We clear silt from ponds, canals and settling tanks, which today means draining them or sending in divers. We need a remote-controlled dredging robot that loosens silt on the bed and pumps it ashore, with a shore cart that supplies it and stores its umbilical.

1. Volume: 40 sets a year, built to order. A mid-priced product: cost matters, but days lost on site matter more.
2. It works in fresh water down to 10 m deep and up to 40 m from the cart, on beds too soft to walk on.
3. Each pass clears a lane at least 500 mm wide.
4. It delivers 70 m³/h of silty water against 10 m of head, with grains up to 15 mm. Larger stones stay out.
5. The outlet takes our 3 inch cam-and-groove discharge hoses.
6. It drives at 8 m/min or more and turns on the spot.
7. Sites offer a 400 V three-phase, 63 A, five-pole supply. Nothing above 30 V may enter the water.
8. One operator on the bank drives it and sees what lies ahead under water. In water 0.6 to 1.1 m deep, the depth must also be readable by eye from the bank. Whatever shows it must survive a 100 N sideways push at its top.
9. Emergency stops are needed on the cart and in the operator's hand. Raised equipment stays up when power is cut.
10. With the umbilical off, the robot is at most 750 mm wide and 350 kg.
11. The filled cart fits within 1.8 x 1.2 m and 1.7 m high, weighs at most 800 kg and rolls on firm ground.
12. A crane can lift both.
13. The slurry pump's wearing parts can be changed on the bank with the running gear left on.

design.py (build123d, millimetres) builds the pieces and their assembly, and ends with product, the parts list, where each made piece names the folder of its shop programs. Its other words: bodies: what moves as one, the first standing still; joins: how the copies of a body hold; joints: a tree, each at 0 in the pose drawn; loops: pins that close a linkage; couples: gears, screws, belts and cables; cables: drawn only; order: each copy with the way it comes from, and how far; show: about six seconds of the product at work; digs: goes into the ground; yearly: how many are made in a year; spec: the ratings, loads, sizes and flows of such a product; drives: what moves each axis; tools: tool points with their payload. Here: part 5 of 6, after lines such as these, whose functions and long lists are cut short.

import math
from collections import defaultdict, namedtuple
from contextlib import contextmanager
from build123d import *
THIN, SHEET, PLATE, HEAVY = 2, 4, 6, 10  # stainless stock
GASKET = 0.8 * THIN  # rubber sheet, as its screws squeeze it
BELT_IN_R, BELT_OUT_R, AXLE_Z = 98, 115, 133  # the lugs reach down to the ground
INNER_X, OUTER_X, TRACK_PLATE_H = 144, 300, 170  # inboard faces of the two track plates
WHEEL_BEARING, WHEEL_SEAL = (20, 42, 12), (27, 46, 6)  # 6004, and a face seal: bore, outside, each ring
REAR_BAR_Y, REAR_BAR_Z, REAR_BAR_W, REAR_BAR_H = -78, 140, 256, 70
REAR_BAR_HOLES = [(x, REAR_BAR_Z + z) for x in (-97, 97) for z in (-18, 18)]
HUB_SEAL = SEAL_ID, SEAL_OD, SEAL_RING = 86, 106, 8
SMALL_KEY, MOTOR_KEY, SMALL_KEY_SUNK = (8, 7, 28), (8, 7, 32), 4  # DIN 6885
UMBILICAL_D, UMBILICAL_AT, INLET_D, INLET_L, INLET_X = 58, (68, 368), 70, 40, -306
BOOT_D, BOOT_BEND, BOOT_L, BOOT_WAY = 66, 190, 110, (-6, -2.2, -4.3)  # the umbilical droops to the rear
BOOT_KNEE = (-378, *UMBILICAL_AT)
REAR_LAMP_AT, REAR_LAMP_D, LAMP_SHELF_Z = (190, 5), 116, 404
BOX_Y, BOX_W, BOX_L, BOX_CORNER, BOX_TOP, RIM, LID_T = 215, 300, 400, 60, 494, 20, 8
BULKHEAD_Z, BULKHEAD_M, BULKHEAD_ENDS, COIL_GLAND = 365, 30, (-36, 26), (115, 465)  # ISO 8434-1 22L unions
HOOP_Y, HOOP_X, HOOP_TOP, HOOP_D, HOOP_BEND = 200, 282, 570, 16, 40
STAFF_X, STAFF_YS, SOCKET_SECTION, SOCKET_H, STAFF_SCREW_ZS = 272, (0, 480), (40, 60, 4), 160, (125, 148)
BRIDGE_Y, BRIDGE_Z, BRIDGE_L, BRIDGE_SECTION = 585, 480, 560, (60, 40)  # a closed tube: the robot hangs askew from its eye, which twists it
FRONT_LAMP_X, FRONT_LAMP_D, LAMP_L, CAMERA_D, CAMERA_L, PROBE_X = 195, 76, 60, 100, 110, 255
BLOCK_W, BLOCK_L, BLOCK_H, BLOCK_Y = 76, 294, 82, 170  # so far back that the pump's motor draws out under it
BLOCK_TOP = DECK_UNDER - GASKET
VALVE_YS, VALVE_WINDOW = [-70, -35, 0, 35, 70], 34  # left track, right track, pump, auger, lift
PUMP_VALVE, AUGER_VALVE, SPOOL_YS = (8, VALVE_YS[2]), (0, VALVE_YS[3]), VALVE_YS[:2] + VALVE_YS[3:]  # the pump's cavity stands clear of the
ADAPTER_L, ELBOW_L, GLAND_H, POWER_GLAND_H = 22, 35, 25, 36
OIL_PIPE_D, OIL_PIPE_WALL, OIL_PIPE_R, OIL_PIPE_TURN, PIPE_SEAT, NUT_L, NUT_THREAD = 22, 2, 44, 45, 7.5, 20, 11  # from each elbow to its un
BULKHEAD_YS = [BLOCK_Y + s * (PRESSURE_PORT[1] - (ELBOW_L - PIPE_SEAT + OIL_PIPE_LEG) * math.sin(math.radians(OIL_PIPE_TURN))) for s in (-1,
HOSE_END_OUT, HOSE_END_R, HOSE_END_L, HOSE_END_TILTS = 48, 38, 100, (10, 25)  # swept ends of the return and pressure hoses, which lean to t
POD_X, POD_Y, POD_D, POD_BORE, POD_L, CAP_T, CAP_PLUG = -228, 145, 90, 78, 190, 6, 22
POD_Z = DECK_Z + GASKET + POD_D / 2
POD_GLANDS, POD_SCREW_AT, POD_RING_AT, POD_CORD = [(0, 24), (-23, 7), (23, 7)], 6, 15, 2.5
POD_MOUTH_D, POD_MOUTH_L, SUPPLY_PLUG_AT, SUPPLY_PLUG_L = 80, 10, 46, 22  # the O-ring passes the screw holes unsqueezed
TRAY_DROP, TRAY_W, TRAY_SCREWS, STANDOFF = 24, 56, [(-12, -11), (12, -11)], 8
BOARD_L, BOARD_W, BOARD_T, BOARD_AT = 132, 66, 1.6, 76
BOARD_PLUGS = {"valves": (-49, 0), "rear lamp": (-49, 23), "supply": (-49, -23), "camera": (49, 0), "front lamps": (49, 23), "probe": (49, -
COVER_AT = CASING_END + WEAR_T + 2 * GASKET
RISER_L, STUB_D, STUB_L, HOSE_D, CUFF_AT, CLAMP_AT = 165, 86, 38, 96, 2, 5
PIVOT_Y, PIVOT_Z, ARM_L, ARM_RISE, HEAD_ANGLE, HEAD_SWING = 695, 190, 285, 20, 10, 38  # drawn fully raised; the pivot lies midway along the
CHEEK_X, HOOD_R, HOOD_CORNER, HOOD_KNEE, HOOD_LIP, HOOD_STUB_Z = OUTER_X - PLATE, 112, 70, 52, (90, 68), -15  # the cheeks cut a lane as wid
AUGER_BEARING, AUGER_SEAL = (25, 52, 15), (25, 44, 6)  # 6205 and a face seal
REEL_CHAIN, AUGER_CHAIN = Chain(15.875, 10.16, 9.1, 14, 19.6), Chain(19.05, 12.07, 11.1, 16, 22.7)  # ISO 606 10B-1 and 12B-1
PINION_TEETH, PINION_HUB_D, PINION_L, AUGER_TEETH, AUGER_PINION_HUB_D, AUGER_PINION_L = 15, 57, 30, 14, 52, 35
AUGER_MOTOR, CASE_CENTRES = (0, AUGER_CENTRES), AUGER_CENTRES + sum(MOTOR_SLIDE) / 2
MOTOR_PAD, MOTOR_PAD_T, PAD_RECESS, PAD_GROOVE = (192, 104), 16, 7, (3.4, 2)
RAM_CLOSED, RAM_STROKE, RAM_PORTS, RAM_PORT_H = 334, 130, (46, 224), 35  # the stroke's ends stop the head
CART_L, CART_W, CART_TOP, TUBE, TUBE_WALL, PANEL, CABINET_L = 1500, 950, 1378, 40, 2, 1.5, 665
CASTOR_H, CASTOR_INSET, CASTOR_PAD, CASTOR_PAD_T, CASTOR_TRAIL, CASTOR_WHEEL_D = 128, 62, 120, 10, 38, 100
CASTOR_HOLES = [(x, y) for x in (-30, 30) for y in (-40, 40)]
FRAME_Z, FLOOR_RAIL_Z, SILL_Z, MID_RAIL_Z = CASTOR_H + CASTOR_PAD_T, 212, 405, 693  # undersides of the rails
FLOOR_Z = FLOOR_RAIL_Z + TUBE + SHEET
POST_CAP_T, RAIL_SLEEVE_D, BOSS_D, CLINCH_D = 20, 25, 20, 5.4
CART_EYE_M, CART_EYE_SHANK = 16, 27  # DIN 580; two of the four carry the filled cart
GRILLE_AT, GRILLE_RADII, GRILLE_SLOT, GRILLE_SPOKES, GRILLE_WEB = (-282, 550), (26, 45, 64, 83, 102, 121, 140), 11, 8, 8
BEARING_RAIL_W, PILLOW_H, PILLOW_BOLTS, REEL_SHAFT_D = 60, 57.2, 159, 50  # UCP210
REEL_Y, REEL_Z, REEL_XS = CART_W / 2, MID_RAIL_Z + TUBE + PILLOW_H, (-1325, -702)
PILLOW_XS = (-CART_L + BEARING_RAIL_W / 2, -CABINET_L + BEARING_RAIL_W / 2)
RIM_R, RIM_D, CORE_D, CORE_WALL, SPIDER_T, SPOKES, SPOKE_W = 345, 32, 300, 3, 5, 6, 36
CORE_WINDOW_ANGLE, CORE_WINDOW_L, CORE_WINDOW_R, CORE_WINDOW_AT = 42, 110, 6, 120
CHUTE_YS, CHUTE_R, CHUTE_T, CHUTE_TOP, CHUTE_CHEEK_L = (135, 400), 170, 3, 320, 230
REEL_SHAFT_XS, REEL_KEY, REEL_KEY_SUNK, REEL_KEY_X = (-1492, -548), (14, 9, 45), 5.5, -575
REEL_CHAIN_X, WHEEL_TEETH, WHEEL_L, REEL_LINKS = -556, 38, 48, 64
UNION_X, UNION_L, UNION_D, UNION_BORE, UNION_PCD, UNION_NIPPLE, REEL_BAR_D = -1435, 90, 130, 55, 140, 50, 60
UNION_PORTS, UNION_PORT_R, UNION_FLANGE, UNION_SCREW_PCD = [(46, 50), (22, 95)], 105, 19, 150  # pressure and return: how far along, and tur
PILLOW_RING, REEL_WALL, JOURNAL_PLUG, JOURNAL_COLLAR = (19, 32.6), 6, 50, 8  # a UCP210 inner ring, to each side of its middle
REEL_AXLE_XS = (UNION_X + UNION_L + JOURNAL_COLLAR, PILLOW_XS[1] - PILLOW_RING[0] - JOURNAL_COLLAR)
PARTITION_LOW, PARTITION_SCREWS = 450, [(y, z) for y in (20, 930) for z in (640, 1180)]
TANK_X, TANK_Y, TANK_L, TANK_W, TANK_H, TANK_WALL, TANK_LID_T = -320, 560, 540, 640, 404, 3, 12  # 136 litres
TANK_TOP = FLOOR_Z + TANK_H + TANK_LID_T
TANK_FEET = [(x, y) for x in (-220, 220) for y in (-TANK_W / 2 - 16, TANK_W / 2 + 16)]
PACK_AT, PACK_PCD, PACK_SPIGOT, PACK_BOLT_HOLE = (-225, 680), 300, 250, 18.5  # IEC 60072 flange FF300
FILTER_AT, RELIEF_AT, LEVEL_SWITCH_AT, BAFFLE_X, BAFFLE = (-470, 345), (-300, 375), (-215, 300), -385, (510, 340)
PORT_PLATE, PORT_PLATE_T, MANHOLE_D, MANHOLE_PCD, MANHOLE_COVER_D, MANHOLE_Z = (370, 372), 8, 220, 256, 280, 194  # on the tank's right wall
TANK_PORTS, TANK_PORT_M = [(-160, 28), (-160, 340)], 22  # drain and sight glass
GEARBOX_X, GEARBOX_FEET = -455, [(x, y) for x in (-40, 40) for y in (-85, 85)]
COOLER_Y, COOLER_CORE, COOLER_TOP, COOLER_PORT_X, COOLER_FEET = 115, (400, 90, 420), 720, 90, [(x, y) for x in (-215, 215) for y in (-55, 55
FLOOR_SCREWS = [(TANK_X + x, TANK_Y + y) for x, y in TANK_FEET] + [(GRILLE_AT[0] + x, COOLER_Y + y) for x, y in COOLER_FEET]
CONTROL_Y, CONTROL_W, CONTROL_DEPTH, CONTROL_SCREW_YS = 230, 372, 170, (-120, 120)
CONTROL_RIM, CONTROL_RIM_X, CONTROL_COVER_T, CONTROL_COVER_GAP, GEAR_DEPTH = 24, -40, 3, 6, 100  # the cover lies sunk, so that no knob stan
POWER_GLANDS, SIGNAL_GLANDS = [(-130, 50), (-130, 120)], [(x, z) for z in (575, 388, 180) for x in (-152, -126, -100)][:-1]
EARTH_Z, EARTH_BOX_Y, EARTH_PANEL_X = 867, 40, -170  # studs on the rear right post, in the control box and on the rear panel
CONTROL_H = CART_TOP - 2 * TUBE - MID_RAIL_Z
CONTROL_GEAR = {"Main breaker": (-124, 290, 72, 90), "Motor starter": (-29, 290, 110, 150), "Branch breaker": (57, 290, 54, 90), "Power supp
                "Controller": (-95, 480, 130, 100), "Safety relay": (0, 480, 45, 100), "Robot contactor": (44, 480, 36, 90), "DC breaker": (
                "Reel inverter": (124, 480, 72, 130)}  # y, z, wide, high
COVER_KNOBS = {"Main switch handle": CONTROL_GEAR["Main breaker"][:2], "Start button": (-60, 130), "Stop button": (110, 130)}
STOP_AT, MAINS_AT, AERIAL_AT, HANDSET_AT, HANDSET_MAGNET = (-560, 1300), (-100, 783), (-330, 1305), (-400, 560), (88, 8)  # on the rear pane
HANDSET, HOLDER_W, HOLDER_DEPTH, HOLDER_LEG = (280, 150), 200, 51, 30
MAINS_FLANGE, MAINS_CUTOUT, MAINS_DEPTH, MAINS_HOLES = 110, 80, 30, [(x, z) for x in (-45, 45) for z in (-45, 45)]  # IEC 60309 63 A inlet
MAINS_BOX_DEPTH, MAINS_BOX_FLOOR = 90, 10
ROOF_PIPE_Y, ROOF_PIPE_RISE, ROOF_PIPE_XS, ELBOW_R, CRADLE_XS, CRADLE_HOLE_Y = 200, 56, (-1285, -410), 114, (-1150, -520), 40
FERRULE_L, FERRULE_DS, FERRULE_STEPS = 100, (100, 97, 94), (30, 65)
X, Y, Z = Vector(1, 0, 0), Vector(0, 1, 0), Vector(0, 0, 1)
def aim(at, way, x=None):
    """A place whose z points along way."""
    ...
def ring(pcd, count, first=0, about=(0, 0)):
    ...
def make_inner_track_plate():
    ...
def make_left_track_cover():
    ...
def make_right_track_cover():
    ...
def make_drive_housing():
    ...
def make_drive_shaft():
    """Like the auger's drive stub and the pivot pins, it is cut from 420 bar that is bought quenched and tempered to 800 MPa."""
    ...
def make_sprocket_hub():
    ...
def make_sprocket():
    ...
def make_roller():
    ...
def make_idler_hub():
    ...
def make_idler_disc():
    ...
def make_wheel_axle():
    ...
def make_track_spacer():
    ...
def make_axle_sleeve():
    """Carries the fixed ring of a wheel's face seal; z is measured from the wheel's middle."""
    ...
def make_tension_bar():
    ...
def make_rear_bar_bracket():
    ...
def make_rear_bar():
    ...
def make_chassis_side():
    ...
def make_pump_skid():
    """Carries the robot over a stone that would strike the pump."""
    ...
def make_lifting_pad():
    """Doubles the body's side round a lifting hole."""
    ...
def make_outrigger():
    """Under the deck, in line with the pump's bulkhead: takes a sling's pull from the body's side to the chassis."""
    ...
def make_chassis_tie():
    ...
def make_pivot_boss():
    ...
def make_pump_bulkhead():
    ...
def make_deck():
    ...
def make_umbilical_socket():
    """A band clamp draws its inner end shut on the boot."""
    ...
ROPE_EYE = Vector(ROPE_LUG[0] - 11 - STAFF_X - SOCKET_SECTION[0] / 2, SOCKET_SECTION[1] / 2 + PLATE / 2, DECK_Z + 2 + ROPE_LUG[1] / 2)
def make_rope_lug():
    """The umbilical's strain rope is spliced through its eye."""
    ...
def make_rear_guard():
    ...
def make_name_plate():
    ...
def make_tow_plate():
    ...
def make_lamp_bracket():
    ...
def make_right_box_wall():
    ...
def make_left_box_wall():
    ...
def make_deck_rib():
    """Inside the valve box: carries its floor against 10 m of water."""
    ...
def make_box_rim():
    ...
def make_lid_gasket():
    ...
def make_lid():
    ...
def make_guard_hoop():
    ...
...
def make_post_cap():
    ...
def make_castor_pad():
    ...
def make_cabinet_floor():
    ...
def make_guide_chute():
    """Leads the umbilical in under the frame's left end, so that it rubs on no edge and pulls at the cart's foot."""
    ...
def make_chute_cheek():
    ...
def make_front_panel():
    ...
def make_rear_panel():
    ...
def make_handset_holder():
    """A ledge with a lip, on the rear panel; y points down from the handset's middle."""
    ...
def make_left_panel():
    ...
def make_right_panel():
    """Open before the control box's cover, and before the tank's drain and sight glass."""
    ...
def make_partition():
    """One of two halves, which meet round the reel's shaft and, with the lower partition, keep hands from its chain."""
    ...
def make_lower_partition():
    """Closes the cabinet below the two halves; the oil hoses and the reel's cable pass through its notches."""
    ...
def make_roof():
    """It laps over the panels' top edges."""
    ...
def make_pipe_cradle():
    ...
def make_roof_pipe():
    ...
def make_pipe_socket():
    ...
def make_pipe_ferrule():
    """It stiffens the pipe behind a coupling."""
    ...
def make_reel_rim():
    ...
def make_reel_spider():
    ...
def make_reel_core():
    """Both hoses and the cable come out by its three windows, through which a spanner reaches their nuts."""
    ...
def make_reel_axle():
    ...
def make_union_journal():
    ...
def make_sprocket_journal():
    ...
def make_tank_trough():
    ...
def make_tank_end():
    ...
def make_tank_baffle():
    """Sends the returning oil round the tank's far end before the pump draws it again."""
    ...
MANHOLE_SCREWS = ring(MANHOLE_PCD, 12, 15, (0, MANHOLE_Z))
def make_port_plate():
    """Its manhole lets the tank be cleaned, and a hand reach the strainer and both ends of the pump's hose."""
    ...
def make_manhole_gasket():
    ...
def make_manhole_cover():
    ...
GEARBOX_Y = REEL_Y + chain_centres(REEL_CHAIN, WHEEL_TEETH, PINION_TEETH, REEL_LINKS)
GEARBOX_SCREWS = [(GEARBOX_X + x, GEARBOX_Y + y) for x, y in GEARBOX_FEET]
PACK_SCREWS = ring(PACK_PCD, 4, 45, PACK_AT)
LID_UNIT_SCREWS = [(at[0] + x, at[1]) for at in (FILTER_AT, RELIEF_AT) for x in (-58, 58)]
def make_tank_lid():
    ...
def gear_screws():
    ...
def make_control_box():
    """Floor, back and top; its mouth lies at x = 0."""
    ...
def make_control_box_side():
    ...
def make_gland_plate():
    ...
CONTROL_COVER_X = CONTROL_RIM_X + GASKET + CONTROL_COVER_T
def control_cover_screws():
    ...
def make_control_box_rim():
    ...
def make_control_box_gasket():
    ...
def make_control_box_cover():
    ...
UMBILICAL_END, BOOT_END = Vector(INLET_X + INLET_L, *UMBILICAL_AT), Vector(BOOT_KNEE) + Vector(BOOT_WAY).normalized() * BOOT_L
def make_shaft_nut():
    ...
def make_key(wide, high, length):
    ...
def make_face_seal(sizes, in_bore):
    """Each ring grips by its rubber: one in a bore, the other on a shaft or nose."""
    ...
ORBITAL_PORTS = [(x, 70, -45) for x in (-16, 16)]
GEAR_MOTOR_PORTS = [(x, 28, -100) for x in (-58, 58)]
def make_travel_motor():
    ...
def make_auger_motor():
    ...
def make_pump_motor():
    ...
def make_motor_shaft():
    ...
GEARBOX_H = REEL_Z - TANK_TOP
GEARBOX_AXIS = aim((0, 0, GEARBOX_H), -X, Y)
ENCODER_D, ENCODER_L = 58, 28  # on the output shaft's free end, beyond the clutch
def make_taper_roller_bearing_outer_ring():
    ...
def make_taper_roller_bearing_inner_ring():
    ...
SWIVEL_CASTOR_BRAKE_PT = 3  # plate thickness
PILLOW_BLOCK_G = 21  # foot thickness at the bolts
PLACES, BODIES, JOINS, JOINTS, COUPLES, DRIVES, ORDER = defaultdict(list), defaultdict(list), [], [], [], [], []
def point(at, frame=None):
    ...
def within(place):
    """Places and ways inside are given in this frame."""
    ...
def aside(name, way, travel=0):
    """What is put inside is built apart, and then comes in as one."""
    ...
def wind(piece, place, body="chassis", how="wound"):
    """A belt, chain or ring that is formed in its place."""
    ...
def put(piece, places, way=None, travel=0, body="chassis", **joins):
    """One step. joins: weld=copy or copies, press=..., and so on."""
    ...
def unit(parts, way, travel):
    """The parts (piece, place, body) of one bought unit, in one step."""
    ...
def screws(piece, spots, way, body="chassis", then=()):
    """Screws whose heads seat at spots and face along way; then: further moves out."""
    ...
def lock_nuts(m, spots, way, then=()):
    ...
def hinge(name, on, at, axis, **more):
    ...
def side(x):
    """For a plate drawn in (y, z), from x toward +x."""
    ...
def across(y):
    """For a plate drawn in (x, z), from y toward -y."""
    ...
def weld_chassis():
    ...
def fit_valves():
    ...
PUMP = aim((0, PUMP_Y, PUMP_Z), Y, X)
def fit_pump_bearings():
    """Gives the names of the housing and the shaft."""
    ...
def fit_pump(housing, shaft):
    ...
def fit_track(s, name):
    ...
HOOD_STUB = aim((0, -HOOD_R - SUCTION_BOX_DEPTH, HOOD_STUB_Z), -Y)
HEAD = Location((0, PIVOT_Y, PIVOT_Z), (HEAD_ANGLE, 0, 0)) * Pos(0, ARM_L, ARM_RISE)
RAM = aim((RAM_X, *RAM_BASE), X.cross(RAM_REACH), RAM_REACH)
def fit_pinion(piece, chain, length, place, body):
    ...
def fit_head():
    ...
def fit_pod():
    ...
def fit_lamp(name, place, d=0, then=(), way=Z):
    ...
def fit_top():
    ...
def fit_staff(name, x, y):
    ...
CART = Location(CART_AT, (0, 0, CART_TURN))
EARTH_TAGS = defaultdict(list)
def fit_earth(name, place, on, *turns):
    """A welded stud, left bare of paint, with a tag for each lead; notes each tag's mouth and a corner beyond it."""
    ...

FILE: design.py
def weld_cart():
    front, rear = END_SCREW_YS
    left, right, top = TUBE / 2 - CART_L, -TUBE / 2, CART_TOP - TUBE

    def along(y, z, turn=1):
        return aim((TUBE - CART_L, y, z + TUBE / 2), X, Y * turn)

    def athwart(x, z, turn=1):
        return aim((x, TUBE, z + TUBE / 2), Y, -X * turn)

    posts, lows, floors, mids = {}, {}, {}, {}
    for y, word, out, turn in ((front, "Front", -Y, 1), (rear, "Rear", Y, -1)):
        with aside(f"{word.lower()} frame", out, 20):
            first = put(f"{word} left post", Pos(left, y, FRAME_Z))
            lows[y] = put("Long rail", along(y, FRAME_Z), X, 10, weld=first)
            posts[y] = first, put(f"{word} right post", Pos(right, y, FRAME_Z), X, 10, weld=lows[y])
            strut = put("Frame strut", Pos(-CART_L / 2, y, FRAME_Z + TUBE), Z, 10, weld=lows[y])
            floors[y] = put("Long rail", along(y, FLOOR_RAIL_Z), out, 45, weld=[*posts[y], strut])
            mids[y] = put("Middle post", Location((MID_X, y, FLOOR_RAIL_Z + TUBE), (0, 0, 90 - 90 * turn)), out, 45, weld=floors[y])
            put("Sill rail", along(y, SILL_Z, turn), out, 45, weld=[first, mids[y]])
            put(f"{word} top rail", along(y, top), out, 45, weld=[*posts[y], mids[y]])
            for x, post in zip((left, right), posts[y]):
                put("Post cap", Pos(x, y, CART_TOP - POST_CAP_T), Z, 25, weld=post)
    ends = {left: [posts[front][0], posts[rear][0]], right: [posts[front][1], posts[rear][1]]}
    bottoms = {x: put("Cross rail", athwart(x, FRAME_Z), X * (1 if x == right else -1), 45, weld=ends[x]) for x in ends}
    for x in ends:
        put("Cross rail", athwart(x, FLOOR_RAIL_Z), X * (1 if x == right else -1), 45, weld=ends[x])
    bearers = put("Cross rail", [athwart(x, FLOOR_RAIL_Z) for x in (MID_X, TANK_X)], -Z, 260, weld=list(floors.values()))
    put("Cabinet floor", Pos(0, 0, FLOOR_Z - SHEET), [Z * 20, Y * -1000], weld=[*floors.values(), bearers[1]])
    put("Lower partition", side(2 * TUBE_WALL - CABINET_L) * Pos(0, FLOOR_RAIL_Z + TUBE), -X, 10, weld=[bearers[0], *mids.values()])
    for x, way, between in zip(PILLOW_XS, (-X, X), (ends[left], list(mids.values()))):
        rail = put("Bearing rail", athwart(x, MID_RAIL_Z), way, 65, weld=between)
        put("Rail sleeve", [Pos(x, REEL_Y + y, MID_RAIL_Z) for y in (-PILLOW_BOLTS / 2, PILLOW_BOLTS / 2)], Z, 45, weld=rail)
        if x == PILLOW_XS[0]:
            put("Tapped boss", aim((x + BEARING_RAIL_W / 2, REEL_Y, MID_RAIL_Z + TUBE / 2), -X), X, 20, weld=rail)
    put("Cross rail", athwart(left, top), -X, 45, weld=ends[left])
    for z, turn in ((MID_RAIL_Z, 1), (top, -1)):
        put("Control rail", athwart(right, z, turn), X, 45, weld=ends[right])
    chute = put("Guide chute", Location(), -Z, 200, weld=bottoms[left])
    for y, way in ((CHUTE_YS[0], -Y), (CHUTE_YS[1] + PLATE, Y)):
        put("Chute cheek", across(y), way, 10, weld=[chute, bottoms[left]])
    fit_earth("frame", aim((right, CART_W - TUBE, EARTH_Z), -Y, Z), posts[rear][1], 0, 90)
    castors = [(x, y, end, rail) for x, end in ((CASTOR_INSET - CART_L, left), (-CASTOR_INSET, right)) for y, rail in ((CASTOR_INSET, front), (CART_W - CASTOR_INSET, rear))]
    for x, y, end, rail in castors:
        put("Castor pad", Pos(x, y, CASTOR_H), -Z, 10, weld=[bottoms[end], lows[rail]])
    for k, (x, y, end, _) in enumerate(castors, 1):
        with within(Location((x, y, CASTOR_H), (0, 0, 180 * (end == left)))):
            fork, wheel, pedal = f"castor {k} swivel", f"castor {k} wheel", f"castor {k} brake"
            hinge(fork, "chassis", (0, 0, 0), Z)
            hinge(wheel, fork, (-CASTOR_TRAIL, 0, CASTOR_WHEEL_D / 2 - CASTOR_H), Y)
            unit([("Castor plate", Rot(0, 0, 90)), ("Castor fork", Location(), fork), ("Castor wheel", Location(), wheel), ("Castor pedal", Location(), pedal)], -Z, 10)
            hinge(pedal, fork, (-58, 0, -23), -Y, range=[0, 15], holds_by=[f"Castor pedal-{k}", f"Castor fork-{k}"])
            for s in (-1, 1):
                put("Button screw M8", [aim((*p, -SWIVEL_CASTOR_BRAKE_PT), -Z) for p in CASTOR_HOLES if p[1] * s > 0], [Z * -14, Y * s * 25, Z * -150])


def fit_oil_pack():
    with aside("tank", Z, 1150):
        with within(Pos(TANK_X, TANK_Y, FLOOR_Z)):
            trough = put("Tank trough", Location())
            ends = [put("Tank end", Rot(0, 0, 90 - 90 * s), Y * s, 10, weld=trough) for s in (-1, 1)]
            put("Tank baffle", side(BAFFLE_X - TANK_X), Z, TANK_H, weld=[trough, ends[0]])
            put("Port plate", side(TANK_L / 2), X, 10, weld=trough)
        put("Tank lid", Pos(0, 0, TANK_TOP - TANK_LID_T), Z, 10, weld=[trough, *ends])
    screws("Cap screw M8", [(TANK_X + x, TANK_Y + y, FLOOR_Z + TANK_WALL) for x, y in TANK_FEET], Z, then=[Z * 1150])
    put("Oil cooler", Pos(GRILLE_AT[0], COOLER_Y, FLOOR_Z), -Y, 200)
    screws("Cap screw M8", [(GRILLE_AT[0] + x, COOLER_Y + y, FLOOR_Z + SHEET) for x, y in COOLER_FEET], Z, then=[Z * 1150])
    for s in (-1, 1):
        lock_nuts(8, [(*p, FLOOR_Z - SHEET) for p in FLOOR_SCREWS if (p[0] - TANK_X) * s > 0], -Z, [Z * -40, X * -s * 130, Z * -200])
    put("Return filter", Pos(*FILTER_AT, TANK_TOP), Z, 260)
    put("Relief valve", Pos(*RELIEF_AT, TANK_TOP), Z, 260)
    screws("Cap screw M8", [(*p, TANK_TOP + 10) for p in LID_UNIT_SCREWS], Z)
    unit([("Pack motor", Pos(*PACK_AT, TANK_TOP)), ("Pack pump", Pos(*PACK_AT, TANK_TOP))], Z, 1100)
    screws("Flange screw", [(*p, TANK_TOP + 16) for p in PACK_SCREWS], Z, then=[Z * 700])
    put("Level switch", Pos(*LEVEL_SWITCH_AT, TANK_TOP), Z, 200)
    with within(Pos(TANK_X, TANK_Y, FLOOR_Z) * side(TANK_L / 2 + PORT_PLATE_T)):
        for piece, at in zip(("Drain plug", "Sight glass"), TANK_PORTS):
            put(piece, Pos(*at), Z, 60)
        put("Manhole gasket", Location(), Z, 60)
        put("Manhole cover", Pos(0, 0, GASKET), Z, 60)
        screws("Button screw M8", [(*p, GASKET + SHEET) for p in MANHOLE_SCREWS], Z)


def fit_reel():
    body, rotor = "reel", "reel gearmotor"
    hinge(body, "chassis", (sum(REEL_XS) / 2, REEL_Y, REEL_Z), X)

    def at(x, way=X, key=-Y):
        return aim((x, REEL_Y, REEL_Z), way, key)

    with aside("reel", [Z * 400, X * 70, Z * 600]):
        shaft = put("Reel axle", at(REEL_AXLE_XS[0]), body=body)
        journals = [put(piece, at(x, X * s), X * s, JOURNAL_PLUG + 2, body, weld=shaft) for piece, x, s in zip(("Union journal", "Sprocket journal"), REEL_AXLE_XS, (-1, 1))]
        core = None
        for x in REEL_XS:
            with aside(f"reel flange {x}", X, REEL_SHAFT_XS[1] - x + 20):
                spider = put("Reel spider", at(x), body=body, weld=[shaft, core] if core else shaft)
                put("Reel rim", at(x), X, 20, body, weld=spider)
                if not core:
                    put("Tapped boss", [at(UNION_X + UNION_L) * Pos(*p) for p in ring(UNION_SCREW_PCD, 3, 60)], -X, 10, body, weld=spider)
            core = core or put("Reel core", at(x + SPIDER_T / 2), X, 800, body, weld=spider)
        unit([("Rotary union stator", at(UNION_X, key=Y)), ("Rotary union rotor", at(UNION_X), body)], -X, 150)
        with within(at(UNION_X + UNION_L - UNION_FLANGE)):
            screws("Union screw", [(*p, 0) for p in ring(UNION_SCREW_PCD, 3, 60)], -Z, body)
        for x, s, journal_ in zip(PILLOW_XS, (-1, 1), journals):
            foot = Location((x, REEL_Y, REEL_Z - PILLOW_H), (0, 0, 90))
            *_, ring_ = unit([("Pillow block housing", foot), ("Pillow block outer ring", foot), ("Pillow block inner ring", foot, body)], X * s, 130)
            JOINS.append([ring_, journal_, "press"])  # a sliding fit, locked by the ring's two grub screws
        put("Reel key", aim((REEL_KEY_X, REEL_Y - REEL_SHAFT_D / 2 + REEL_KEY_SUNK, REEL_Z), -Y, X), -Y, 12, body)
        with within(at(REEL_CHAIN_X, -X)):
            wheel = put("Reel sprocket", Location(), -Z, WHEEL_L + 8, body)
            put("Reel set screw", aim((0, REEL_SHAFT_D / 2 + 20, WHEEL_L - REEL_CHAIN.tooth / 2 - 10), Y), Y, 22, body)
    foot = MID_RAIL_Z + TUBE + PILLOW_BLOCK_G
    for x, s, out in zip(PILLOW_XS, (-1, 1), (X * -100, Z * 600)):
        bolts = [(x, REEL_Y + y) for y in (-PILLOW_BOLTS / 2, PILLOW_BOLTS / 2)]
        put("Washer M16", [Pos(*p, foot) for p in bolts], [Z * 100, out])
        screws("Pillow block bolt", [(*p, foot + 3) for p in bolts], Z, then=[out])
        for _, y in bolts:
            put("Pillow block nut", aim((x, y, MID_RAIL_Z), -Z), [Z * -60, Y * (170 - y), X * 70, Y * -400])
    screws("Hexagon bolt M8", [(UNION_X + 1, REEL_Y, MID_RAIL_Z + TUBE / 2)], X)
    with aside("reel drive", Z, 750), within(Pos(GEARBOX_X, GEARBOX_Y, TANK_TOP)):
        hinge(rotor, "chassis", (0, 0, GEARBOX_H), X)
        motor = unit([("Reel gearmotor", Location()), ("Reel gearmotor shaft", GEARBOX_AXIS, rotor)], None, 0)
        pinion = fit_pinion("Chain pinion", REEL_CHAIN, PINION_L, aim((REEL_CHAIN_X - GEARBOX_X, 0, GEARBOX_H), X, Y), rotor)
    screws("Cap screw M8", [(*p, TANK_TOP + 10) for p in GEARBOX_SCREWS], Z, then=[Z * 700])
    chain = wind("Reel chain", at(REEL_CHAIN_X, key=Y))  # like the auger's, it is laid round its sprockets and closed by a link
    COUPLES.append({"follows": rotor, "drive": body, "between": [pinion, wheel], "belt": chain})
    DRIVES.append({"joint": body, "by": motor, "rated": 400, "peak": 430, "speed": 59, "brake": True})  # the clutch slips at the peak: 2.4 kN on the first layer
    JOINS.append([wind("Umbilical coil", at(REEL_XS[0] + SPIDER_T / 2), body), core, "linked"])


CONTROL = Pos(0, CONTROL_Y, MID_RAIL_Z + TUBE)

def close_cart():
    with within(CONTROL):
        with aside("control box", X, CONTROL_DEPTH + 5):
            box = put("Control box", Location())
            put("Control box side", across(-CONTROL_W / 2), -Y, 10, weld=box)
            put("Gland plate", across(CONTROL_W / 2 + THIN), Y, 10, weld=box)
            put("Control box rim", side(CONTROL_RIM_X - PLATE), X, 50, weld=[box, "Control box side-1", "Gland plate-1"])
            for gland, nut, spots, rise in (("Power gland", "Gland nut M40", POWER_GLANDS, 30), ("Cable gland", "Gland nut M16", SIGNAL_GLANDS, -30)):
                put(gland, [aim((x, CONTROL_W / 2 + THIN, z), Y) for x, z in spots], Y, 12)
                put(nut, [aim((x, CONTROL_W / 2, z), -Y) for x, z in spots], [Y * -40, Z * rise, X * CONTROL_DEPTH])
            put("Clinch nut", [aim((-CONTROL_DEPTH, *p), -X) for p in gear_screws()], -X, 5, press=box)
            fit_earth("box", aim((THIN - CONTROL_DEPTH, EARTH_BOX_Y, SIGNAL_GLANDS[-1][1]), X, Y), box, 180, 0, 90)
            for name, (y, z, *_) in CONTROL_GEAR.items():
                put(name, aim((THIN - CONTROL_DEPTH, y, z), X, Y), X, CONTROL_DEPTH)
            screws("Cap screw M4", [(THIN + 3 - CONTROL_DEPTH, *p) for p in gear_screws()], X)
        for z, way in ((THIN, Z), (CONTROL_H - THIN, -Z)):
            screws("Panel screw", [(-TUBE / 2, y, z) for y in CONTROL_SCREW_YS], way)
        put("Control box gasket", side(CONTROL_RIM_X), X, 50)
        with aside("control box cover", X, 90):
            inside = CONTROL_COVER_X - CONTROL_COVER_T
            fit_earth("cover", aim((inside, EARTH_BOX_Y, SIGNAL_GLANDS[-1][1]), -X, Z), put("Control box cover", side(inside)), 0)
            for piece, at in COVER_KNOBS.items():
                put(piece, aim((CONTROL_COVER_X, *at), X), X, 50)
                put("Button nut", aim((inside, *at), -X), -X, 50)
        screws("Button screw M6", [(CONTROL_COVER_X, *p) for p in control_cover_screws()], X, then=[X * 40])
    put("Partition", side(-CABINET_L - PANEL), -Y, REEL_Y)
    put("Partition", aim((-CABINET_L, CART_W, 0), -X, -Y), Y, REEL_Y)
    screws("Panel screw", [(-CABINET_L - PANEL, *p) for p in PARTITION_SCREWS], -X)
    put("Front panel", across(0), -Y, 10)
    screws("Panel screw", [(x, -PANEL, z) for x, z in PANEL_SCREWS], -Y)
    handset = aim((HANDSET_AT[0], CART_W + PANEL, HANDSET_AT[1]), Y, X)
    with aside("rear panel", Y, MAINS_BOX_DEPTH + POWER_GLAND_H + 5):
        rear = put("Rear panel", across(CART_W + PANEL))
        put("Handset holder", handset, Y, 10, weld=rear)
        fit_earth("panel", aim((EARTH_PANEL_X, CART_W, EARTH_Z), -Y), rear, 0)
        for piece, nut, (x, z) in (("Stop button", "Button nut", STOP_AT), ("Aerial", "Gland nut M16", AERIAL_AT)):
            put(piece, aim((x, CART_W + PANEL, z), Y), Y, 50)
            put(nut, aim((x, CART_W, z), -Y), -Y, 50)
        with within(aim((MAINS_AT[0], CART_W + PANEL, MAINS_AT[1]), Y)):
            put("Mains inlet", Location(), Z, MAINS_DEPTH + 2)
            put("Inlet box", aim((0, 0, -PANEL), -Z), -Z, MAINS_DEPTH + 2)
            screws("Long button screw M6", [(*p, PLATE) for p in MAINS_HOLES], Z)
            put("Power gland", aim((0, 0, -PANEL - MAINS_BOX_DEPTH), -Z), -Z, 12)
    screws("Panel screw", [(x, CART_W + PANEL, z) for x, z in PANEL_SCREWS], Y)
    with within(handset):
        magnet, _ = unit([("Handset magnet", Location()), ("Handset", Pos(0, 0, HANDSET_MAGNET[1]))], [Y * -(HOLDER_LEG + 5), Z * (HOLDER_DEPTH + 5)], 0)
        JOINS.append([magnet, rear, "magnet"])
    for piece, x, face, way in (("Left panel", -CART_L - PANEL, -CART_L - PANEL, -X), ("Right panel", 0, PANEL, X)):
        put(piece, side(x), way, 10)
        screws("Panel screw", [(face, *p) for p in END_SCREWS], way)
    with within(Pos(0, 0, CART_TOP + PANEL)):
        put("Roof", Pos(0, 0, -PANEL), Z, 10)
        screws("Panel screw", [(*p, 0) for p in ROOF_SCREWS], Z)
        put("Eye bolt", [Pos(*p) for p in CORNERS], Z, CART_EYE_SHANK + 5)
        cradles = put("Pipe cradle", [Pos(x, ROOF_PIPE_Y) for x in CRADLE_XS], Z, 10)
        screws("Panel screw", [(*p, THIN) for p in CRADLE_SCREWS], Z)
        start, end = ROOF_PIPE_XS
        with aside("discharge pipe", Z, 60), within(Pos(0, ROOF_PIPE_Y, ROOF_PIPE_RISE)):
            pipe = put("Roof pipe", aim((start, 0, 0), X), rests=cradles)
            for x, way in ((start, X), (end, -X)):
                put("Pipe ferrule", aim((x, 0, 0), way), -way, FERRULE_L + 5, weld=pipe)
            elbow = put("Pipe elbow", Pos(end, -ELBOW_R), X, 10, weld=pipe)
            put("Pipe socket", aim((start, 0, 0), -X), -X, 10, weld=pipe)
            put("Pipe socket", aim((end + ELBOW_R, -ELBOW_R, 0), -Y), -Y, 10, weld=elbow)


UMBILICAL_SOCKET = weld_chassis()
fit_lamp("Rear lamp", Location((*REAR_LAMP_AT, LAMP_SHELF_Z), (0, 0, 180)), REAR_LAMP_D, [Z * -100])
PUMP_CARTRIDGE = fit_pump_bearings()
fit_valves()
fit_track(-1, "left")
fit_track(1, "right")
fit_pump(*PUMP_CARTRIDGE)
put("Rear bar", across(REAR_BAR_Y), -Y, 10)
screws("Rear bar screw", [(x, REAR_BAR_Y - PLATE, z) for x, z in REAR_BAR_HOLES], -Y)
lock_nuts(10, [(x, REAR_BAR_Y + PLATE, z) for x, z in REAR_BAR_HOLES if z > REAR_BAR_Z], Y, [Z * 40, Y * -80])
lock_nuts(10, [(x, REAR_BAR_Y + PLATE, z) for x, z in REAR_BAR_HOLES if z < REAR_BAR_Z], Y, [Z * -40, Y * -80])
RAM_LOOP = fit_head()
fit_pod()
fit_top()
for number, spot in enumerate([(s * STAFF_X, y) for s in (-1, 1) for y in STAFF_YS], 1):
    fit_staff(f"staff {number}", *spot)
with within(CART):
    weld_cart()
    fit_oil_pack()
    fit_reel()
    close_cart()


# ---------------------------------------------------------------- Hoses and cables

CABLES = []
RAM_HOSE, TRACK_HOSE, AUGER_HOSE, PUMP_HOSE, PRESSURE_HOSE, RETURN_HOSE = 12, 12, 14, 18, 27, 27  # outside diameters
LEAD, CORD, SUPPLY_CORD, POWER_CORD, EARTH_WIRE, ROPE, BEND = 7, 8, 10, 22, 6, 6, 3.15  # BEND: the least radius, in diameters


def cable(d, *route, radius=0, finish="black rubber", opens=False):
    """Straight runs and arcs from corner to corner; a body's name in the route carries what follows it. opens: the bend before that name gives, not the run."""
    body, corners = "chassis", []
    for item in route:
        if isinstance(item, str):
            body = item
        else:
            corners.append((body, Vector(point(item))))
    ways = [(b - a).normalized() for (_, a), (_, b) in zip(corners, corners[1:])]
    through = [(*corners[0], ways[0])]
    for (body, at), (next_body, _), before, after in zip(corners[1:], corners[2:], ways, ways[1:]):
        cut = (radius or BEND * d) * math.tan(math.radians(before.get_angle(after)) / 2)
        through += [(body, at - before * cut, before), (next_body if opens else body, at + after * cut, after)]
    through.append((*corners[-1], ways[-1]))
    kept = [p for p, q in zip(through, through[1:]) if (p[1] - q[1]).length > 1] + through[-1:]
    CABLES.append({"d": d, "finish": finish, "through": [[body, [round(v, 2) for v in at], [round(v, 4) for v in way]] for body, at, way in kept]})


def work_hose(d, valve, s, x, *route, **more):
    """From a valve's port on the right (1) or the left (-1), out to x and on."""
    y, z = BLOCK_Y + VALVE_YS[valve], BLOCK_TOP - work_level(VALVE_YS[valve], s)
    cable(d, (s * (BLOCK_W / 2 + ADAPTER_L), y, z), (s * x, y, z), *route, **more)


def lay_work_hoses():
    def down_to_motor(s, port, z):
        y, high, along = ORBITAL_PORTS[port]
        x = s * (INNER_X + PLATE + along)
        return (x, y, z), (x, y, AXLE_Z + high)

    def down_to(frame, at, rise):
        return point(Vector(at) + Z * rise, frame), point(at, frame)

    work_hose(TRACK_HOSE, 0, -1, 102, *down_to_motor(-1, 1, 268))
    work_hose(TRACK_HOSE, 0, 1, 100, (100, -6, 286), *down_to_motor(-1, 0, 280))
    work_hose(TRACK_HOSE, 1, 1, 122, *down_to_motor(1, 1, 262))
    work_hose(TRACK_HOSE, 1, -1, 122, (-122, -36, 304), *down_to_motor(1, 0, 300))
    for s, (x, y, z) in zip((-1, 1), GEAR_MOTOR_PORTS):
        port = Vector(point((x, y, z), PUMP))
        work_hose(PUMP_HOSE, 2, s, 118, port + X * s * 60, port)
    rear, front = [down_to(RAM, (x, 0, RAM_PORT_H), 44) for x in RAM_PORTS]
    work_hose(RAM_HOSE, 4, -1, 99, (-99, 430, 274), "ram swing", (-99, 430, 478), *rear)
    work_hose(RAM_HOSE, 4, 1, 99, (99, 427, 288), (-55, 427, 288), (-55, 427, 428), "ram swing", (-55, 640, 428), (-130, 640, 484), *front)
    motor = HEAD * aim((MOTOR_PAD_T - CHEEK_X, *AUGER_MOTOR), -X, -Y) * Rot(-90, 0, 0)
    rear, front = [down_to(motor, (x, -z, y), rise) for (x, y, z), rise in zip(ORBITAL_PORTS[::-1], (70, 95))]
    work_hose(AUGER_HOSE, 3, -1, 119, (-119, 425, 280), (-110, 560, 350), (-88, PIVOT_Y, PIVOT_Z + 15), "head lift", (-92, 710, 600), *rear, opens=True)
    work_hose(AUGER_HOSE, 3, 1, 119, (119, 427, 303), (-10, 427, 303), (-10, 427, 410), (-68, 560, 368), (-68, PIVOT_Y, PIVOT_Z + 15), "head lift", (-68, 710, 625), *front, opens=True)
    start, end = Vector(point((0, 0, COVER_AT + PLATE + STUB_L), PUMP)), HEAD * HOOD_STUB
    CABLES.append({"d": HOSE_D, "finish": "black rubber", "through": [["chassis", list(start), [0, 1, 0]], ["head lift", point((0, 0, STUB_L), end), [-v for v in Plane(end).z_dir]]]})


HOSE_ENDS = [aim((BOX_W / 2 + BULKHEAD_ENDS[1], y, BULKHEAD_Z), X, Z.rotate(Axis.X, tilt)) for y, tilt in zip(BULKHEAD_YS, HOSE_END_TILTS)]


def lay_deck_lines():
    for end in HOSE_ENDS:
        put("Hose end", end, [X * (NUT_THREAD + 2), Y * 70, Z * 400] if end.position.Y > HOOP_Y else [X * (NUT_THREAD + 2), Z * 400])
    x, y, z = UMBILICAL_END
    for d, s, end, rise, arch in ((RETURN_HOSE, -1, HOSE_ENDS[0], 84, [(-100, -24, 425), (30, -24, 540)]), (PRESSURE_HOSE, 1, HOSE_ENDS[1], 105, [(-130, -24, 455), (0, -24, 585)])):
        cable(d, *[(x + out, y, z + s * d / 2) for out in (0, 40)], *arch, *[point((HOSE_END_L + up, 0, HOSE_END_OUT), end) for up in (rise, 0)])

    def gland(k, end):
        """A pod gland's mouth, and the first corner beyond it."""
        at = Vector(POD_X + POD_GLANDS[k][0], POD_Y + POD_L / 2 + end * (POD_L / 2 + CAP_T + GLAND_H), POD_Z + POD_GLANDS[k][1])
        return at, at + Y * end * 24

    for k, (plug_name, (along, aside_)) in enumerate(BOARD_PLUGS.items()):
        end = k // 3 * 2 - 1
        mouth, plug = gland(k % 3, end)[0], Vector(POD_X - aside_, POD_Y + CAP_PLUG + BOARD_AT + along, POD_Z - TRAY_DROP + STANDOFF + BOARD_T)
        if plug_name == "supply":  # the socket's tails, two for each pole
            cable(6, (mouth.X, POD_Y + 2, mouth.Z), (plug.X, plug.Y, mouth.Z), plug)
        else:
            cable(4, mouth, (plug.X, plug.Y, mouth.Z), plug)
    top, left, right = range(3)
    lamp_z, camera_z, rear_z = BRIDGE_Z + FRONT_LAMP_D / 2 + 5, BRIDGE_Z + CAMERA_D / 2 + 5, LAMP_SHELF_Z + REAR_LAMP_D / 2 + 5
    mouth = gland(right, -1)[0] + Vector(-SUPPLY_PLUG_L, GLAND_H - SUPPLY_PLUG_AT)
    cable(SUPPLY_CORD, mouth, mouth - X * 10, (x + 8, y + 19, z), (x, y + 19, z))  # 24 V, RS-485 and video, from the umbilical
    cable(ROPE, (x - 6, y - 20, z), (x + 12, y - 20, z), ROPE_EYE + Y * 15, ROPE_EYE, radius=2 * ROPE, finish="grey plastic")
    cable(LEAD, *gland(left, -1), (-251, 90, 440), (-95, 4, 478), (100, 4, 470), (122, 26, rear_z), (REAR_LAMP_AT[0] - 0.4 * REAR_LAMP_D, 26, rear_z))
    cable(LEAD, *gland(top, -1), (-228, 90, 430), (-215, *COIL_GLAND), (-120, *COIL_GLAND))
    for x, y, z in [*[(0, y, 400) for y in SPOOL_YS], (*PUMP_VALVE, 360)]:
        cable(3, (-120, *COIL_GLAND), (-100, COIL_GLAND[0] + y / 8, COIL_GLAND[1]), (-45, BLOCK_Y + y, z), (x - 16, BLOCK_Y + y, z))
    cable(LEAD, *gland(left, 1), (-251, 390, lamp_z), (-FRONT_LAMP_X, 500, lamp_z), (-FRONT_LAMP_X, BRIDGE_Y - LAMP_L / 2, lamp_z))
    link = [(FRONT_LAMP_X - 0.4 * FRONT_LAMP_D, 563, lamp_z), (135, 563, lamp_z), (100, 552, BRIDGE_Z + 6)]
    cable(LEAD, *[(-x, y, z) for x, y, z in link], *link[::-1])
    cable(LEAD, *gland(top, 1), (-228, 390, 560), (-170, 440, 560), (0, 470, camera_z), (0, BRIDGE_Y - CAMERA_L / 2, camera_z))
    cable(LEAD, *gland(right, 1), (-205, 390, 522), (150, 410, 522), (240, 470, 510), (PROBE_X, 535, 500), (PROBE_X, BRIDGE_Y - 13, 500))


def lay_umbilical():
    ground, over, x, droop = UMBILICAL_D / 2 + 2, 328, REEL_XS[0] + 292, Vector(BOOT_WAY).normalized()
    boot = put("Umbilical boot", Location(), -X, INLET_L + 2, press=UMBILICAL_SOCKET)
    put("Umbilical clamp", aim(BOOT_END - droop * 24, droop, Z.cross(droop)), droop, 30, clamp=boot)
    put("Socket clamp", aim(UMBILICAL_END - X * 22, X, Y), [X * 24, Z * 300], clamp=UMBILICAL_SOCKET)
    ties = [Vector(-1490, -160, ground), Vector(-1990, -332, ground)]
    turns = [Vector(-1600, -180, ground), Vector(-2315, -458, ground)]
    for at, toward in zip(ties, turns):
        wind("Cable tie", aim(at, -Z, Z.cross(toward - at)), how="tied")
    cable(UMBILICAL_D, UMBILICAL_END, BOOT_KNEE, BOOT_END + droop * 180, (-790, 20, ground), (-1054, -80, ground), ties[0], radius=BOOT_BEND)
    cable(UMBILICAL_D, ties[0], turns[0], ties[1], radius=600)
    to_reel = [point(p, CART) for p in ((-1650, 300, ground), (x, REEL_Y - over, ground), (x, REEL_Y - over, REEL_Z))]
    cable(UMBILICAL_D, ties[1], turns[1], (-2750, -380, ground), (-3100, -50, ground), (-3050, 560, ground), *to_reel, radius=260)
    with within(CART):  # its last turn on the reel
        cable(UMBILICAL_D, *[(x, REEL_Y + y * over, REEL_Z + z * over) for y, z in ((-1, 0), (-1, 1), (1, 1), (1, 0))], radius=over)


def lay_control_lines():
    floor, face = MID_RAIL_Z + TUBE, THIN + GEAR_DEPTH - CONTROL_DEPTH

    def spot(x, name, y, z):
        return Vector(x, CONTROL_Y + CONTROL_GEAR[name][0] + y, floor + CONTROL_GEAR[name][1] + z)

    def from_box(d, gland, name, y, *route):
        """From a unit's top or underside, through a gland and on."""
        (x, z), (_, middle, _, high) = gland, CONTROL_GEAR[name]
        start = spot(x, name, y, math.copysign(high / 2, z - middle))
        cable(d, start, (x, start.Y, floor + z), (x, 530 if d == POWER_CORD else 480, floor + z), *route)

    def link(first, second, out, d=3):
        """From the front of one unit to the front of another."""
        cable(d, spot(face, *first), spot(face + out, *first), spot(face + out, *second), spot(face, *second))

    link(("Motor starter", 30, 10), ("Branch breaker", -12, 10), 20, 6)
    link(("Branch breaker", 13, -20), ("Power supply", -23, -20), 11)
    link(("Branch breaker", 13, 20), ("Reel inverter", 0, -40), 11)
    link(("Power supply", -23, 35), ("DC breaker", 0, -22), 18)
    link(("DC breaker", 0, 7), ("Robot contactor", 6, 7), 11)
    link(("DC breaker", 0, 19), ("Safety relay", 10, 19), 25)
    link(("Safety relay", 14, -20), ("Robot contactor", -5, -20), 11)
    link(("DC breaker", 0, -9), ("Controller", 35, -9), 25)
    link(("Safety relay", -14, 20), ("Controller", 50, 20), 11)
    link(("Safety relay", -5, -25), ("Motor starter", 24, 45), 11)
    link(("Safety relay", 14, 0), ("Reel inverter", -25, 0), 11)
    link(("Controller", 35, 29), ("Reel inverter", -25, 29), 18)
    start, stop = [Vector(face + 11, CONTROL_Y + COVER_KNOBS[name][0], floor + COVER_KNOBS[name][1]) for name in ("Start button", "Stop button")]
    cable(3, spot(face, "Safety relay", -18, -10), spot(face + 11, "Safety relay", -18, -10), start + Z * 11)
    cable(3, start + Y * 11, stop - Y * 11)
    over = [spot(-130, "Main breaker", y, 124) for y in (-15, 80)]
    cable(14, spot(-130, "Main breaker", -15, CONTROL_GEAR["Main breaker"][3] / 2), *over, (-130, over[1].Y, spot(0, "Motor starter", 0, CONTROL_GEAR["Motor starter"][3] / 2).Z))
    stop, aerial, ring_, level, dump, reel, earth, fan = SIGNAL_GLANDS
    union, terminals = (UNION_X + 60, REEL_Y, REEL_Z - UNION_D / 2), (GEARBOX_X - 90, GEARBOX_Y)
    from_box(POWER_CORD, POWER_GLANDS[0], "Main breaker", -10, (-58, 620, 783), (-58, 735, 783), (MAINS_AT[0], 795, MAINS_AT[1]), (MAINS_AT[0], CART_W + PANEL - MAINS_DEPTH, MAINS_AT[1]))
    from_box(POWER_CORD, POWER_GLANDS[1], "Motor starter", 30, (PACK_AT[0] - 50, 515, 860), (PACK_AT[0] - 50, 515, TANK_TOP + 300))
    from_box(CORD, fan, "Branch breaker", 0, (-195, 470, 940), (-250, 200, 800), (-250, 200, 600), (-250, COOLER_Y + COOLER_CORE[1] / 2, 600))
    from_box(CORD, level, "Safety relay", -10, (LEVEL_SWITCH_AT[0], 470, 1100), (*LEVEL_SWITCH_AT, 1050), (*LEVEL_SWITCH_AT, TANK_TOP + 50))
    from_box(CORD, dump, "Safety relay", 10, (-170, 505, 1150), (*RELIEF_AT, 1150), (*RELIEF_AT, TANK_TOP + 120))
    from_box(CORD, reel, "Reel inverter", 0, (-140, 520, 1180), (-400, 510, 1180), (-570, 600, 920), (*terminals, 920), (*terminals, REEL_Z + 180))
    encoder = Vector(GEARBOX_X + 50 + ENCODER_L / 2, GEARBOX_Y, REEL_Z)
    cable(LEAD, encoder - Y * ENCODER_D / 2, encoder - Y * 110, (terminals[0], GEARBOX_Y - 110, REEL_Z + 225), (terminals[0], GEARBOX_Y - 40, REEL_Z + 225))
    from_box(SUPPLY_CORD, ring_, "Robot contactor", 10, (-160, 520, 1270), (-595, 420, 1251), (-595, 200, 900), (-595, 200, 320), (-680, 260, 290), (-760, REEL_Y, 280), (*union[:2], 280), union)
    from_box(5, aerial, "Controller", 0, (AERIAL_AT[0], 760, AERIAL_AT[1]), (AERIAL_AT[0], CART_W + PANEL - 14, AERIAL_AT[1]))
    from_box(CORD, stop, "Safety relay", -10, (STOP_AT[0], 620, STOP_AT[1]), (STOP_AT[0], CART_W + PANEL - 47, STOP_AT[1]))
    (box_in, box_out, box_up), (cover_in,), (frame_in, frame_out), (panel_in,) = (EARTH_TAGS[name] for name in ("box", "cover", "frame", "panel"))
    core, z = spot(earth[0], "Main breaker", 25, -CONTROL_GEAR["Main breaker"][3] / 2), floor + earth[1]
    for route in ((core, (core.X, core.Y, z), box_in[1] - Y * 20, box_in[0]), (*box_up, *cover_in[::-1]), (*frame_out, *panel_in[::-1]),
                  (*box_out, (earth[0], CONTROL_Y + 140, z), (earth[0], 500, z), (-26, 540, 960), (-26, 860, 960), frame_in[1] + Z * 34, frame_in[0])):
        cable(EARTH_WIRE, *route, finish="green plastic")


def lay_cart_hoses():
    core_x = REEL_XS[0] + SPIDER_T / 2 + CORE_WINDOW_AT
    for d, (y, z) in zip((PRESSURE_HOSE, RETURN_HOSE, SUPPLY_CORD), ring(2, 3, 180)):  # from the union's rotor into the coil
        cable(d, "reel", *[(x, REEL_Y + y * r, REEL_Z + z * r) for x, r in ((UNION_X + UNION_L + UNION_NIPPLE, UNION_PCD / 2), (core_x, UNION_PCD / 2), (core_x, CORE_D / 2 + 8))])
    pressure_way, back_way = [(-Z).rotate(Axis.X, -turn) for _, turn in UNION_PORTS]
    pressure, back = [Vector(UNION_X + z, REEL_Y, REEL_Z) + way * UNION_PORT_R for (z, _), way in zip(UNION_PORTS, (pressure_way, back_way))]
    relief, cooler_top = (RELIEF_AT[0], RELIEF_AT[1] - 50, TANK_TOP + 40), COOLER_TOP + 25
    cable(PRESSURE_HOSE, (PACK_AT[0], PACK_AT[1] - 44, TANK_TOP - 215), (PACK_AT[0], 570, TANK_TOP - 215), (RELIEF_AT[0], 521, TANK_TOP - 330), (*RELIEF_AT, TANK_TOP - 330), (*RELIEF_AT, TANK_TOP - 240))
    cable(PRESSURE_HOSE, relief, (relief[0], 205, relief[2]), (-520, 205, relief[2]), (-520, 98, 285), (pressure.X, 98, 285), (pressure.X, 98, 440), pressure + pressure_way * 200, pressure)
    ports = [(GRILLE_AT[0] + x, COOLER_Y) for x in (-COOLER_PORT_X, COOLER_PORT_X)]
    cable(RETURN_HOSE, back, back + back_way * 220, (back.X, 64, 285), (-560, 64, 285), (-560, COOLER_Y, 900), (*ports[1], 900), (*ports[1], cooler_top))
    cable(RETURN_HOSE, (*ports[0], cooler_top), (*ports[0], 845), (*FILTER_AT, 845), (*FILTER_AT, TANK_TOP + 80))


lay_work_hoses()
lay_deck_lines()
lay_umbilical()
with within(CART):
    lay_control_lines()
    lay_cart_hoses()


def copies(piece, part):
    return [place * part for place in PLACES[piece]]


if __name__ == "__main__":
    assembly = Compound(children=[
        *copies("Inner track plate", make_inner_track_plate()),  # Inner track plate
        *copies("Left track cover", make_left_track_cover()),  # Left track cover
        *copies("Right track cover", make_right_track_cover()),  # Right track cover
        *copies("Drive housing", make_drive_housing()),  # Drive housing
        *copies("Sprocket hub", make_sprocket_hub()),  # Sprocket hub
        *copies("Roller", make_roller()),  # Roller
        *copies("Idler hub", make_idler_hub()),  # Idler hub
        *copies("Idler disc", make_idler_disc()),  # Idler disc
        *copies("Wheel axle", make_wheel_axle()),  # Wheel axle
        *copies("Track spacer", make_track_spacer()),  # Track spacer
        *copies("Axle sleeve", make_axle_sleeve()),  # Axle sleeve
        *copies("Tension bar", make_tension_bar()),  # Tension bar
        *copies("Rear bar bracket", make_rear_bar_bracket()),  # Rear bar bracket
        *copies("Rear bar", make_rear_bar()),  # Rear bar
        *copies("Chassis side", make_chassis_side()),  # Chassis side
        *copies("Chassis tie", make_chassis_tie()),  # Chassis tie
        *copies("Pump skid", make_pump_skid()),  # Pump skid
        *copies("Outrigger", make_outrigger()),  # Outrigger
        *copies("Lifting pad", make_lifting_pad()),  # Lifting pad
        *copies("Pivot boss", make_pivot_boss()),  # Pivot boss
        *copies("Pump bulkhead", make_pump_bulkhead()),  # Pump bulkhead
        *copies("Deck", make_deck()),  # Deck
        *copies("Umbilical socket", make_umbilical_socket()),  # Umbilical socket
        *copies("Rear guard", make_rear_guard()),  # Rear guard
        *copies("Name plate", make_name_plate()),  # Name plate
        *copies("Tow plate", make_tow_plate()),  # Tow plate
        *copies("Lamp bracket", make_lamp_bracket()),  # Lamp bracket
        *copies("Right box wall", make_right_box_wall()),  # Right box wall
        *copies("Left box wall", make_left_box_wall()),  # Left box wall
        *copies("Box rim", make_box_rim()),  # Box rim
        *copies("Guard hoop", make_guard_hoop()),  # Guard hoop
        *copies("Hose rail", make_hose_rail()),  # Hose rail
        *copies("Bridge", make_bridge()),  # Bridge
        *copies("Bridge leg", make_bridge_leg()),  # Bridge leg
        *copies("Camera guard", make_camera_guard()),  # Camera guard
        *copies("Ram lug", make_ram_lug()),  # Ram lug
        *copies("Ram pin", make_ram_pin()),  # Ram pin
        *copies("Pin keeper", make_pin_keeper()),  # Pin keeper
        *copies("Staff socket", make_staff_socket()),  # Staff socket
        *copies("Pod strap", make_pod_strap()),  # Pod strap
        *copies("Pump spacer", make_pump_spacer()),  # Pump spacer
        *copies("Pump housing", make_pump_housing()),  # Pump housing
        *copies("Pump cover", make_pump_cover()),  # Pump cover
        *copies("Wear plate", make_wear_plate()),  # Wear plate
        *copies("Hose stub", make_hose_stub()),  # Hose stub
        *copies("Riser flange", make_riser_flange()),  # Riser flange
        *copies("Riser pipe", make_riser_pipe()),  # Riser pipe
        *copies("Cam adapter", make_cam_adapter()),  # Cam adapter
        *copies("Hood", make_hood()),  # Hood
        *copies("Screen", make_screen()),  # Screen
        *copies("Suction box", make_suction_box()),  # Suction box
        *copies("Left cheek", make_left_cheek()),  # Left cheek
        *copies("Right cheek", make_right_cheek()),  # Right cheek
        *copies("Motor pad", make_motor_pad()),  # Motor pad
        *copies("Pinion spacer", make_pinion_spacer()),  # Pinion spacer
        *copies("End washer", make_end_washer()),  # End washer
        *copies("Lift arm", make_lift_arm()),  # Lift arm
        *copies("Arm hub", make_arm_hub()),  # Arm hub
        *copies("Head lug", make_head_lug()),  # Head lug
        *copies("Auger tube", make_auger_tube()),  # Auger tube
        *copies("Right hand flight", make_right_hand_flight()),  # Right hand flight
        *copies("Left hand flight", make_left_hand_flight()),  # Left hand flight
        *copies("Auger hub", make_auger_hub()),  # Auger hub
        *copies("Idle stub", make_idle_stub()),  # Idle stub
        *copies("Bearing carrier", make_bearing_carrier()),  # Bearing carrier
        *copies("Bearing cap", make_bearing_cap()),  # Bearing cap
        *copies("Pipe cradle", make_pipe_cradle()),  # Pipe cradle
        *copies("Roof pipe", make_roof_pipe()),  # Roof pipe
        *copies("Pipe socket", make_pipe_socket()),  # Pipe socket
        *copies("Pipe ferrule", make_pipe_ferrule()),  # Pipe ferrule
        *copies("Impeller", make_impeller()),  # Impeller
        *copies("Sprocket", make_sprocket()),  # Sprocket
        *copies("Pump casing", make_pump_casing()),  # Pump casing
        *copies("Cap gasket", make_cap_gasket()),  # Cap gasket
        *copies("Case gasket", make_case_gasket()),  # Case gasket
        *copies("Pod pad", make_pod_pad()),  # Pod pad
        *copies("Lid gasket", make_lid_gasket()),  # Lid gasket
        *copies("Block gasket", make_block_gasket()),  # Block gasket
        *copies("Cover gasket", make_cover_gasket()),  # Cover gasket

        *copies("Riser gasket", make_riser_gasket()),  # Riser gasket
        *copies("Lid", make_lid()),  # Lid
        *copies("Valve block", make_valve_block()),  # Valve block
        *copies("Pod tube", make_pod_tube()),  # Pod tube
        *copies("Pod cap", make_pod_cap()),  # Pod cap
        *copies("Chain case", make_chain_case()),  # Chain case
        *copies("Lower staff", make_lower_staff()),  # Lower staff
        *copies("Middle staff", make_middle_staff()),  # Middle staff
        *copies("Upper staff", make_upper_staff()),  # Upper staff
        *copies("Drive shaft", make_drive_shaft()),  # Drive shaft
        *copies("Pump shaft", make_pump_shaft()),  # Pump shaft
        *copies("Drive stub", make_drive_stub()),  # Drive stub
        *copies("Pivot pin", make_pivot_pin()),  # Pivot pin
        *copies("Ram seat", make_ram_seat()),  # Ram seat
        *copies("Cross tube", make_cross_tube()),  # Cross tube
        *copies("Deck rib", make_deck_rib()),  # Deck rib
        *copies("Oil pipe", make_oil_pipe()),  # Oil pipe
        *copies("Rope lug", make_rope_lug()),  # Rope lug
        *copies("Socket pad", make_socket_pad()),  # Socket pad
        *copies("Rail sleeve", make_rail_sleeve()),  # Rail sleeve
        *copies("Tapped boss", make_tapped_boss()),  # Tapped boss
        *copies("Union journal", make_union_journal()),  # Union journal
        *copies("Sprocket journal", make_sprocket_journal()),  # Sprocket journal
        *copies("Pod tray", make_pod_tray()),  # Pod tray
        *copies("Driver board", make_driver_board()),  # Driver board
        *copies("Lower collar", make_lower_collar()),  # Lower collar
        *copies("Middle collar", make_middle_collar()),  # Middle collar
        *copies("Staff cap", make_staff_cap()),  # Staff cap
        *copies("Staff band", make_staff_band()),  # Staff band
        *copies("Staff scale", make_staff_scale()),  # Staff scale
        *copies("Narrow scale", make_narrow_scale()),  # Narrow scale
        *copies("Front left post", make_front_left_post()),  # Front left post
        *copies("Rear left post", make_rear_left_post()),  # Rear left post
        *copies("Front right post", make_front_right_post()),  # Front right post
        *copies("Rear right post", make_rear_right_post()),  # Rear right post
        *copies("Middle post", make_middle_post()),  # Middle post
        *copies("Long rail", make_long_rail()),  # Long rail
        *copies("Front top rail", make_front_top_rail()),  # Front top rail
        *copies("Rear top rail", make_rear_top_rail()),  # Rear top rail
        *copies("Sill rail", make_sill_rail()),  # Sill rail
        *copies("Cross rail", make_cross_rail()),  # Cross rail
        *copies("Control rail", make_control_rail()),  # Control rail
        *copies("Bearing rail", make_bearing_rail()),  # Bearing rail
        *copies("Frame strut", make_frame_strut()),  # Frame strut
        *copies("Post cap", make_post_cap()),  # Post cap
        *copies("Castor pad", make_castor_pad()),  # Castor pad
        *copies("Cabinet floor", make_cabinet_floor()),  # Cabinet floor
        *copies("Guide chute", make_guide_chute()),  # Guide chute
        *copies("Chute cheek", make_chute_cheek()),  # Chute cheek
        *copies("Lower partition", make_lower_partition()),  # Lower partition
        *copies("Reel rim", make_reel_rim()),  # Reel rim
        *copies("Reel spider", make_reel_spider()),  # Reel spider
        *copies("Reel core", make_reel_core()),  # Reel core
        *copies("Reel axle", make_reel_axle()),  # Reel axle
        *copies("Tank trough", make_tank_trough()),  # Tank trough
        *copies("Tank end", make_tank_end()),  # Tank end
        *copies("Tank baffle", make_tank_baffle()),  # Tank baffle
        *copies("Port plate", make_port_plate()),  # Port plate
        *copies("Manhole gasket", make_manhole_gasket()),  # Manhole gasket
        *copies("Manhole cover", make_manhole_cover()),  # Manhole cover
        *copies("Tank lid", make_tank_lid()),  # Tank lid
        *copies("Front panel", make_front_panel()),  # Front panel
        *copies("Rear panel", make_rear_panel()),  # Rear panel
        *copies("Handset holder", make_handset_holder()),  # Handset holder
        *copies("Left panel", make_left_panel()),  # Left panel
        *copies("Right panel", make_right_panel()),  # Right panel
        *copies("Roof", make_roof()),  # Roof
        *copies("Partition", make_partition()),  # Partition
        *copies("Control box", make_control_box()),  # Control box
        *copies("Control box side", make_control_box_side()),  # Control box side
        *copies("Gland plate", make_gland_plate()),  # Gland plate
        *copies("Control box rim", make_control_box_rim()),  # Control box rim
        *copies("Control box gasket", make_control_box_gasket()),  # Control box gasket
        *copies("Control box cover", make_control_box_cover()),  # Control box cover
        *copies("Taper bearing cup", make_taper_roller_bearing_outer_ring()),  # Taper bearing cup
        *copies("Taper bearing cone", make_taper_roller_bearing_inner_ring()),  # Taper bearing cone
        *copies("Fixed seal ring", make_face_seal(HUB_SEAL, False)),  # Fixed seal ring
        *copies("Moving seal ring", make_face_seal(HUB_SEAL, True)),  # Moving seal ring
        *copies("Wheel seal fixed ring", make_face_seal(WHEEL_SEAL, False)),  # Wheel seal fixed ring
        *copies("Wheel seal moving ring", make_face_seal(WHEEL_SEAL, True)),  # Wheel seal moving ring
        *copies("Auger seal fixed ring", make_face_seal(AUGER_SEAL, True)),  # Auger seal fixed ring
        *copies("Auger seal moving ring", make_face_seal(AUGER_SEAL, False)),  # Auger seal moving ring
        *copies("Stub key", make_key(*MOTOR_KEY)),  # Stub key
        *copies("Reel key", make_key(*REEL_KEY)),  # Reel key
        *copies("Shaft nut", make_shaft_nut()),  # Shaft nut
        *copies("Travel motor", make_travel_motor()),  # Travel motor
        *copies("Travel motor shaft", make_motor_shaft()),  # Travel motor shaft
        *copies("Auger motor", make_auger_motor()),  # Auger motor
        *copies("Auger motor shaft", make_motor_shaft()),  # Auger motor shaft
        *copies("Pump motor", make_pump_motor()),  # Pump motor
        *copies("Pump motor shaft", make_motor_shaft()),  # Pump motor shaft
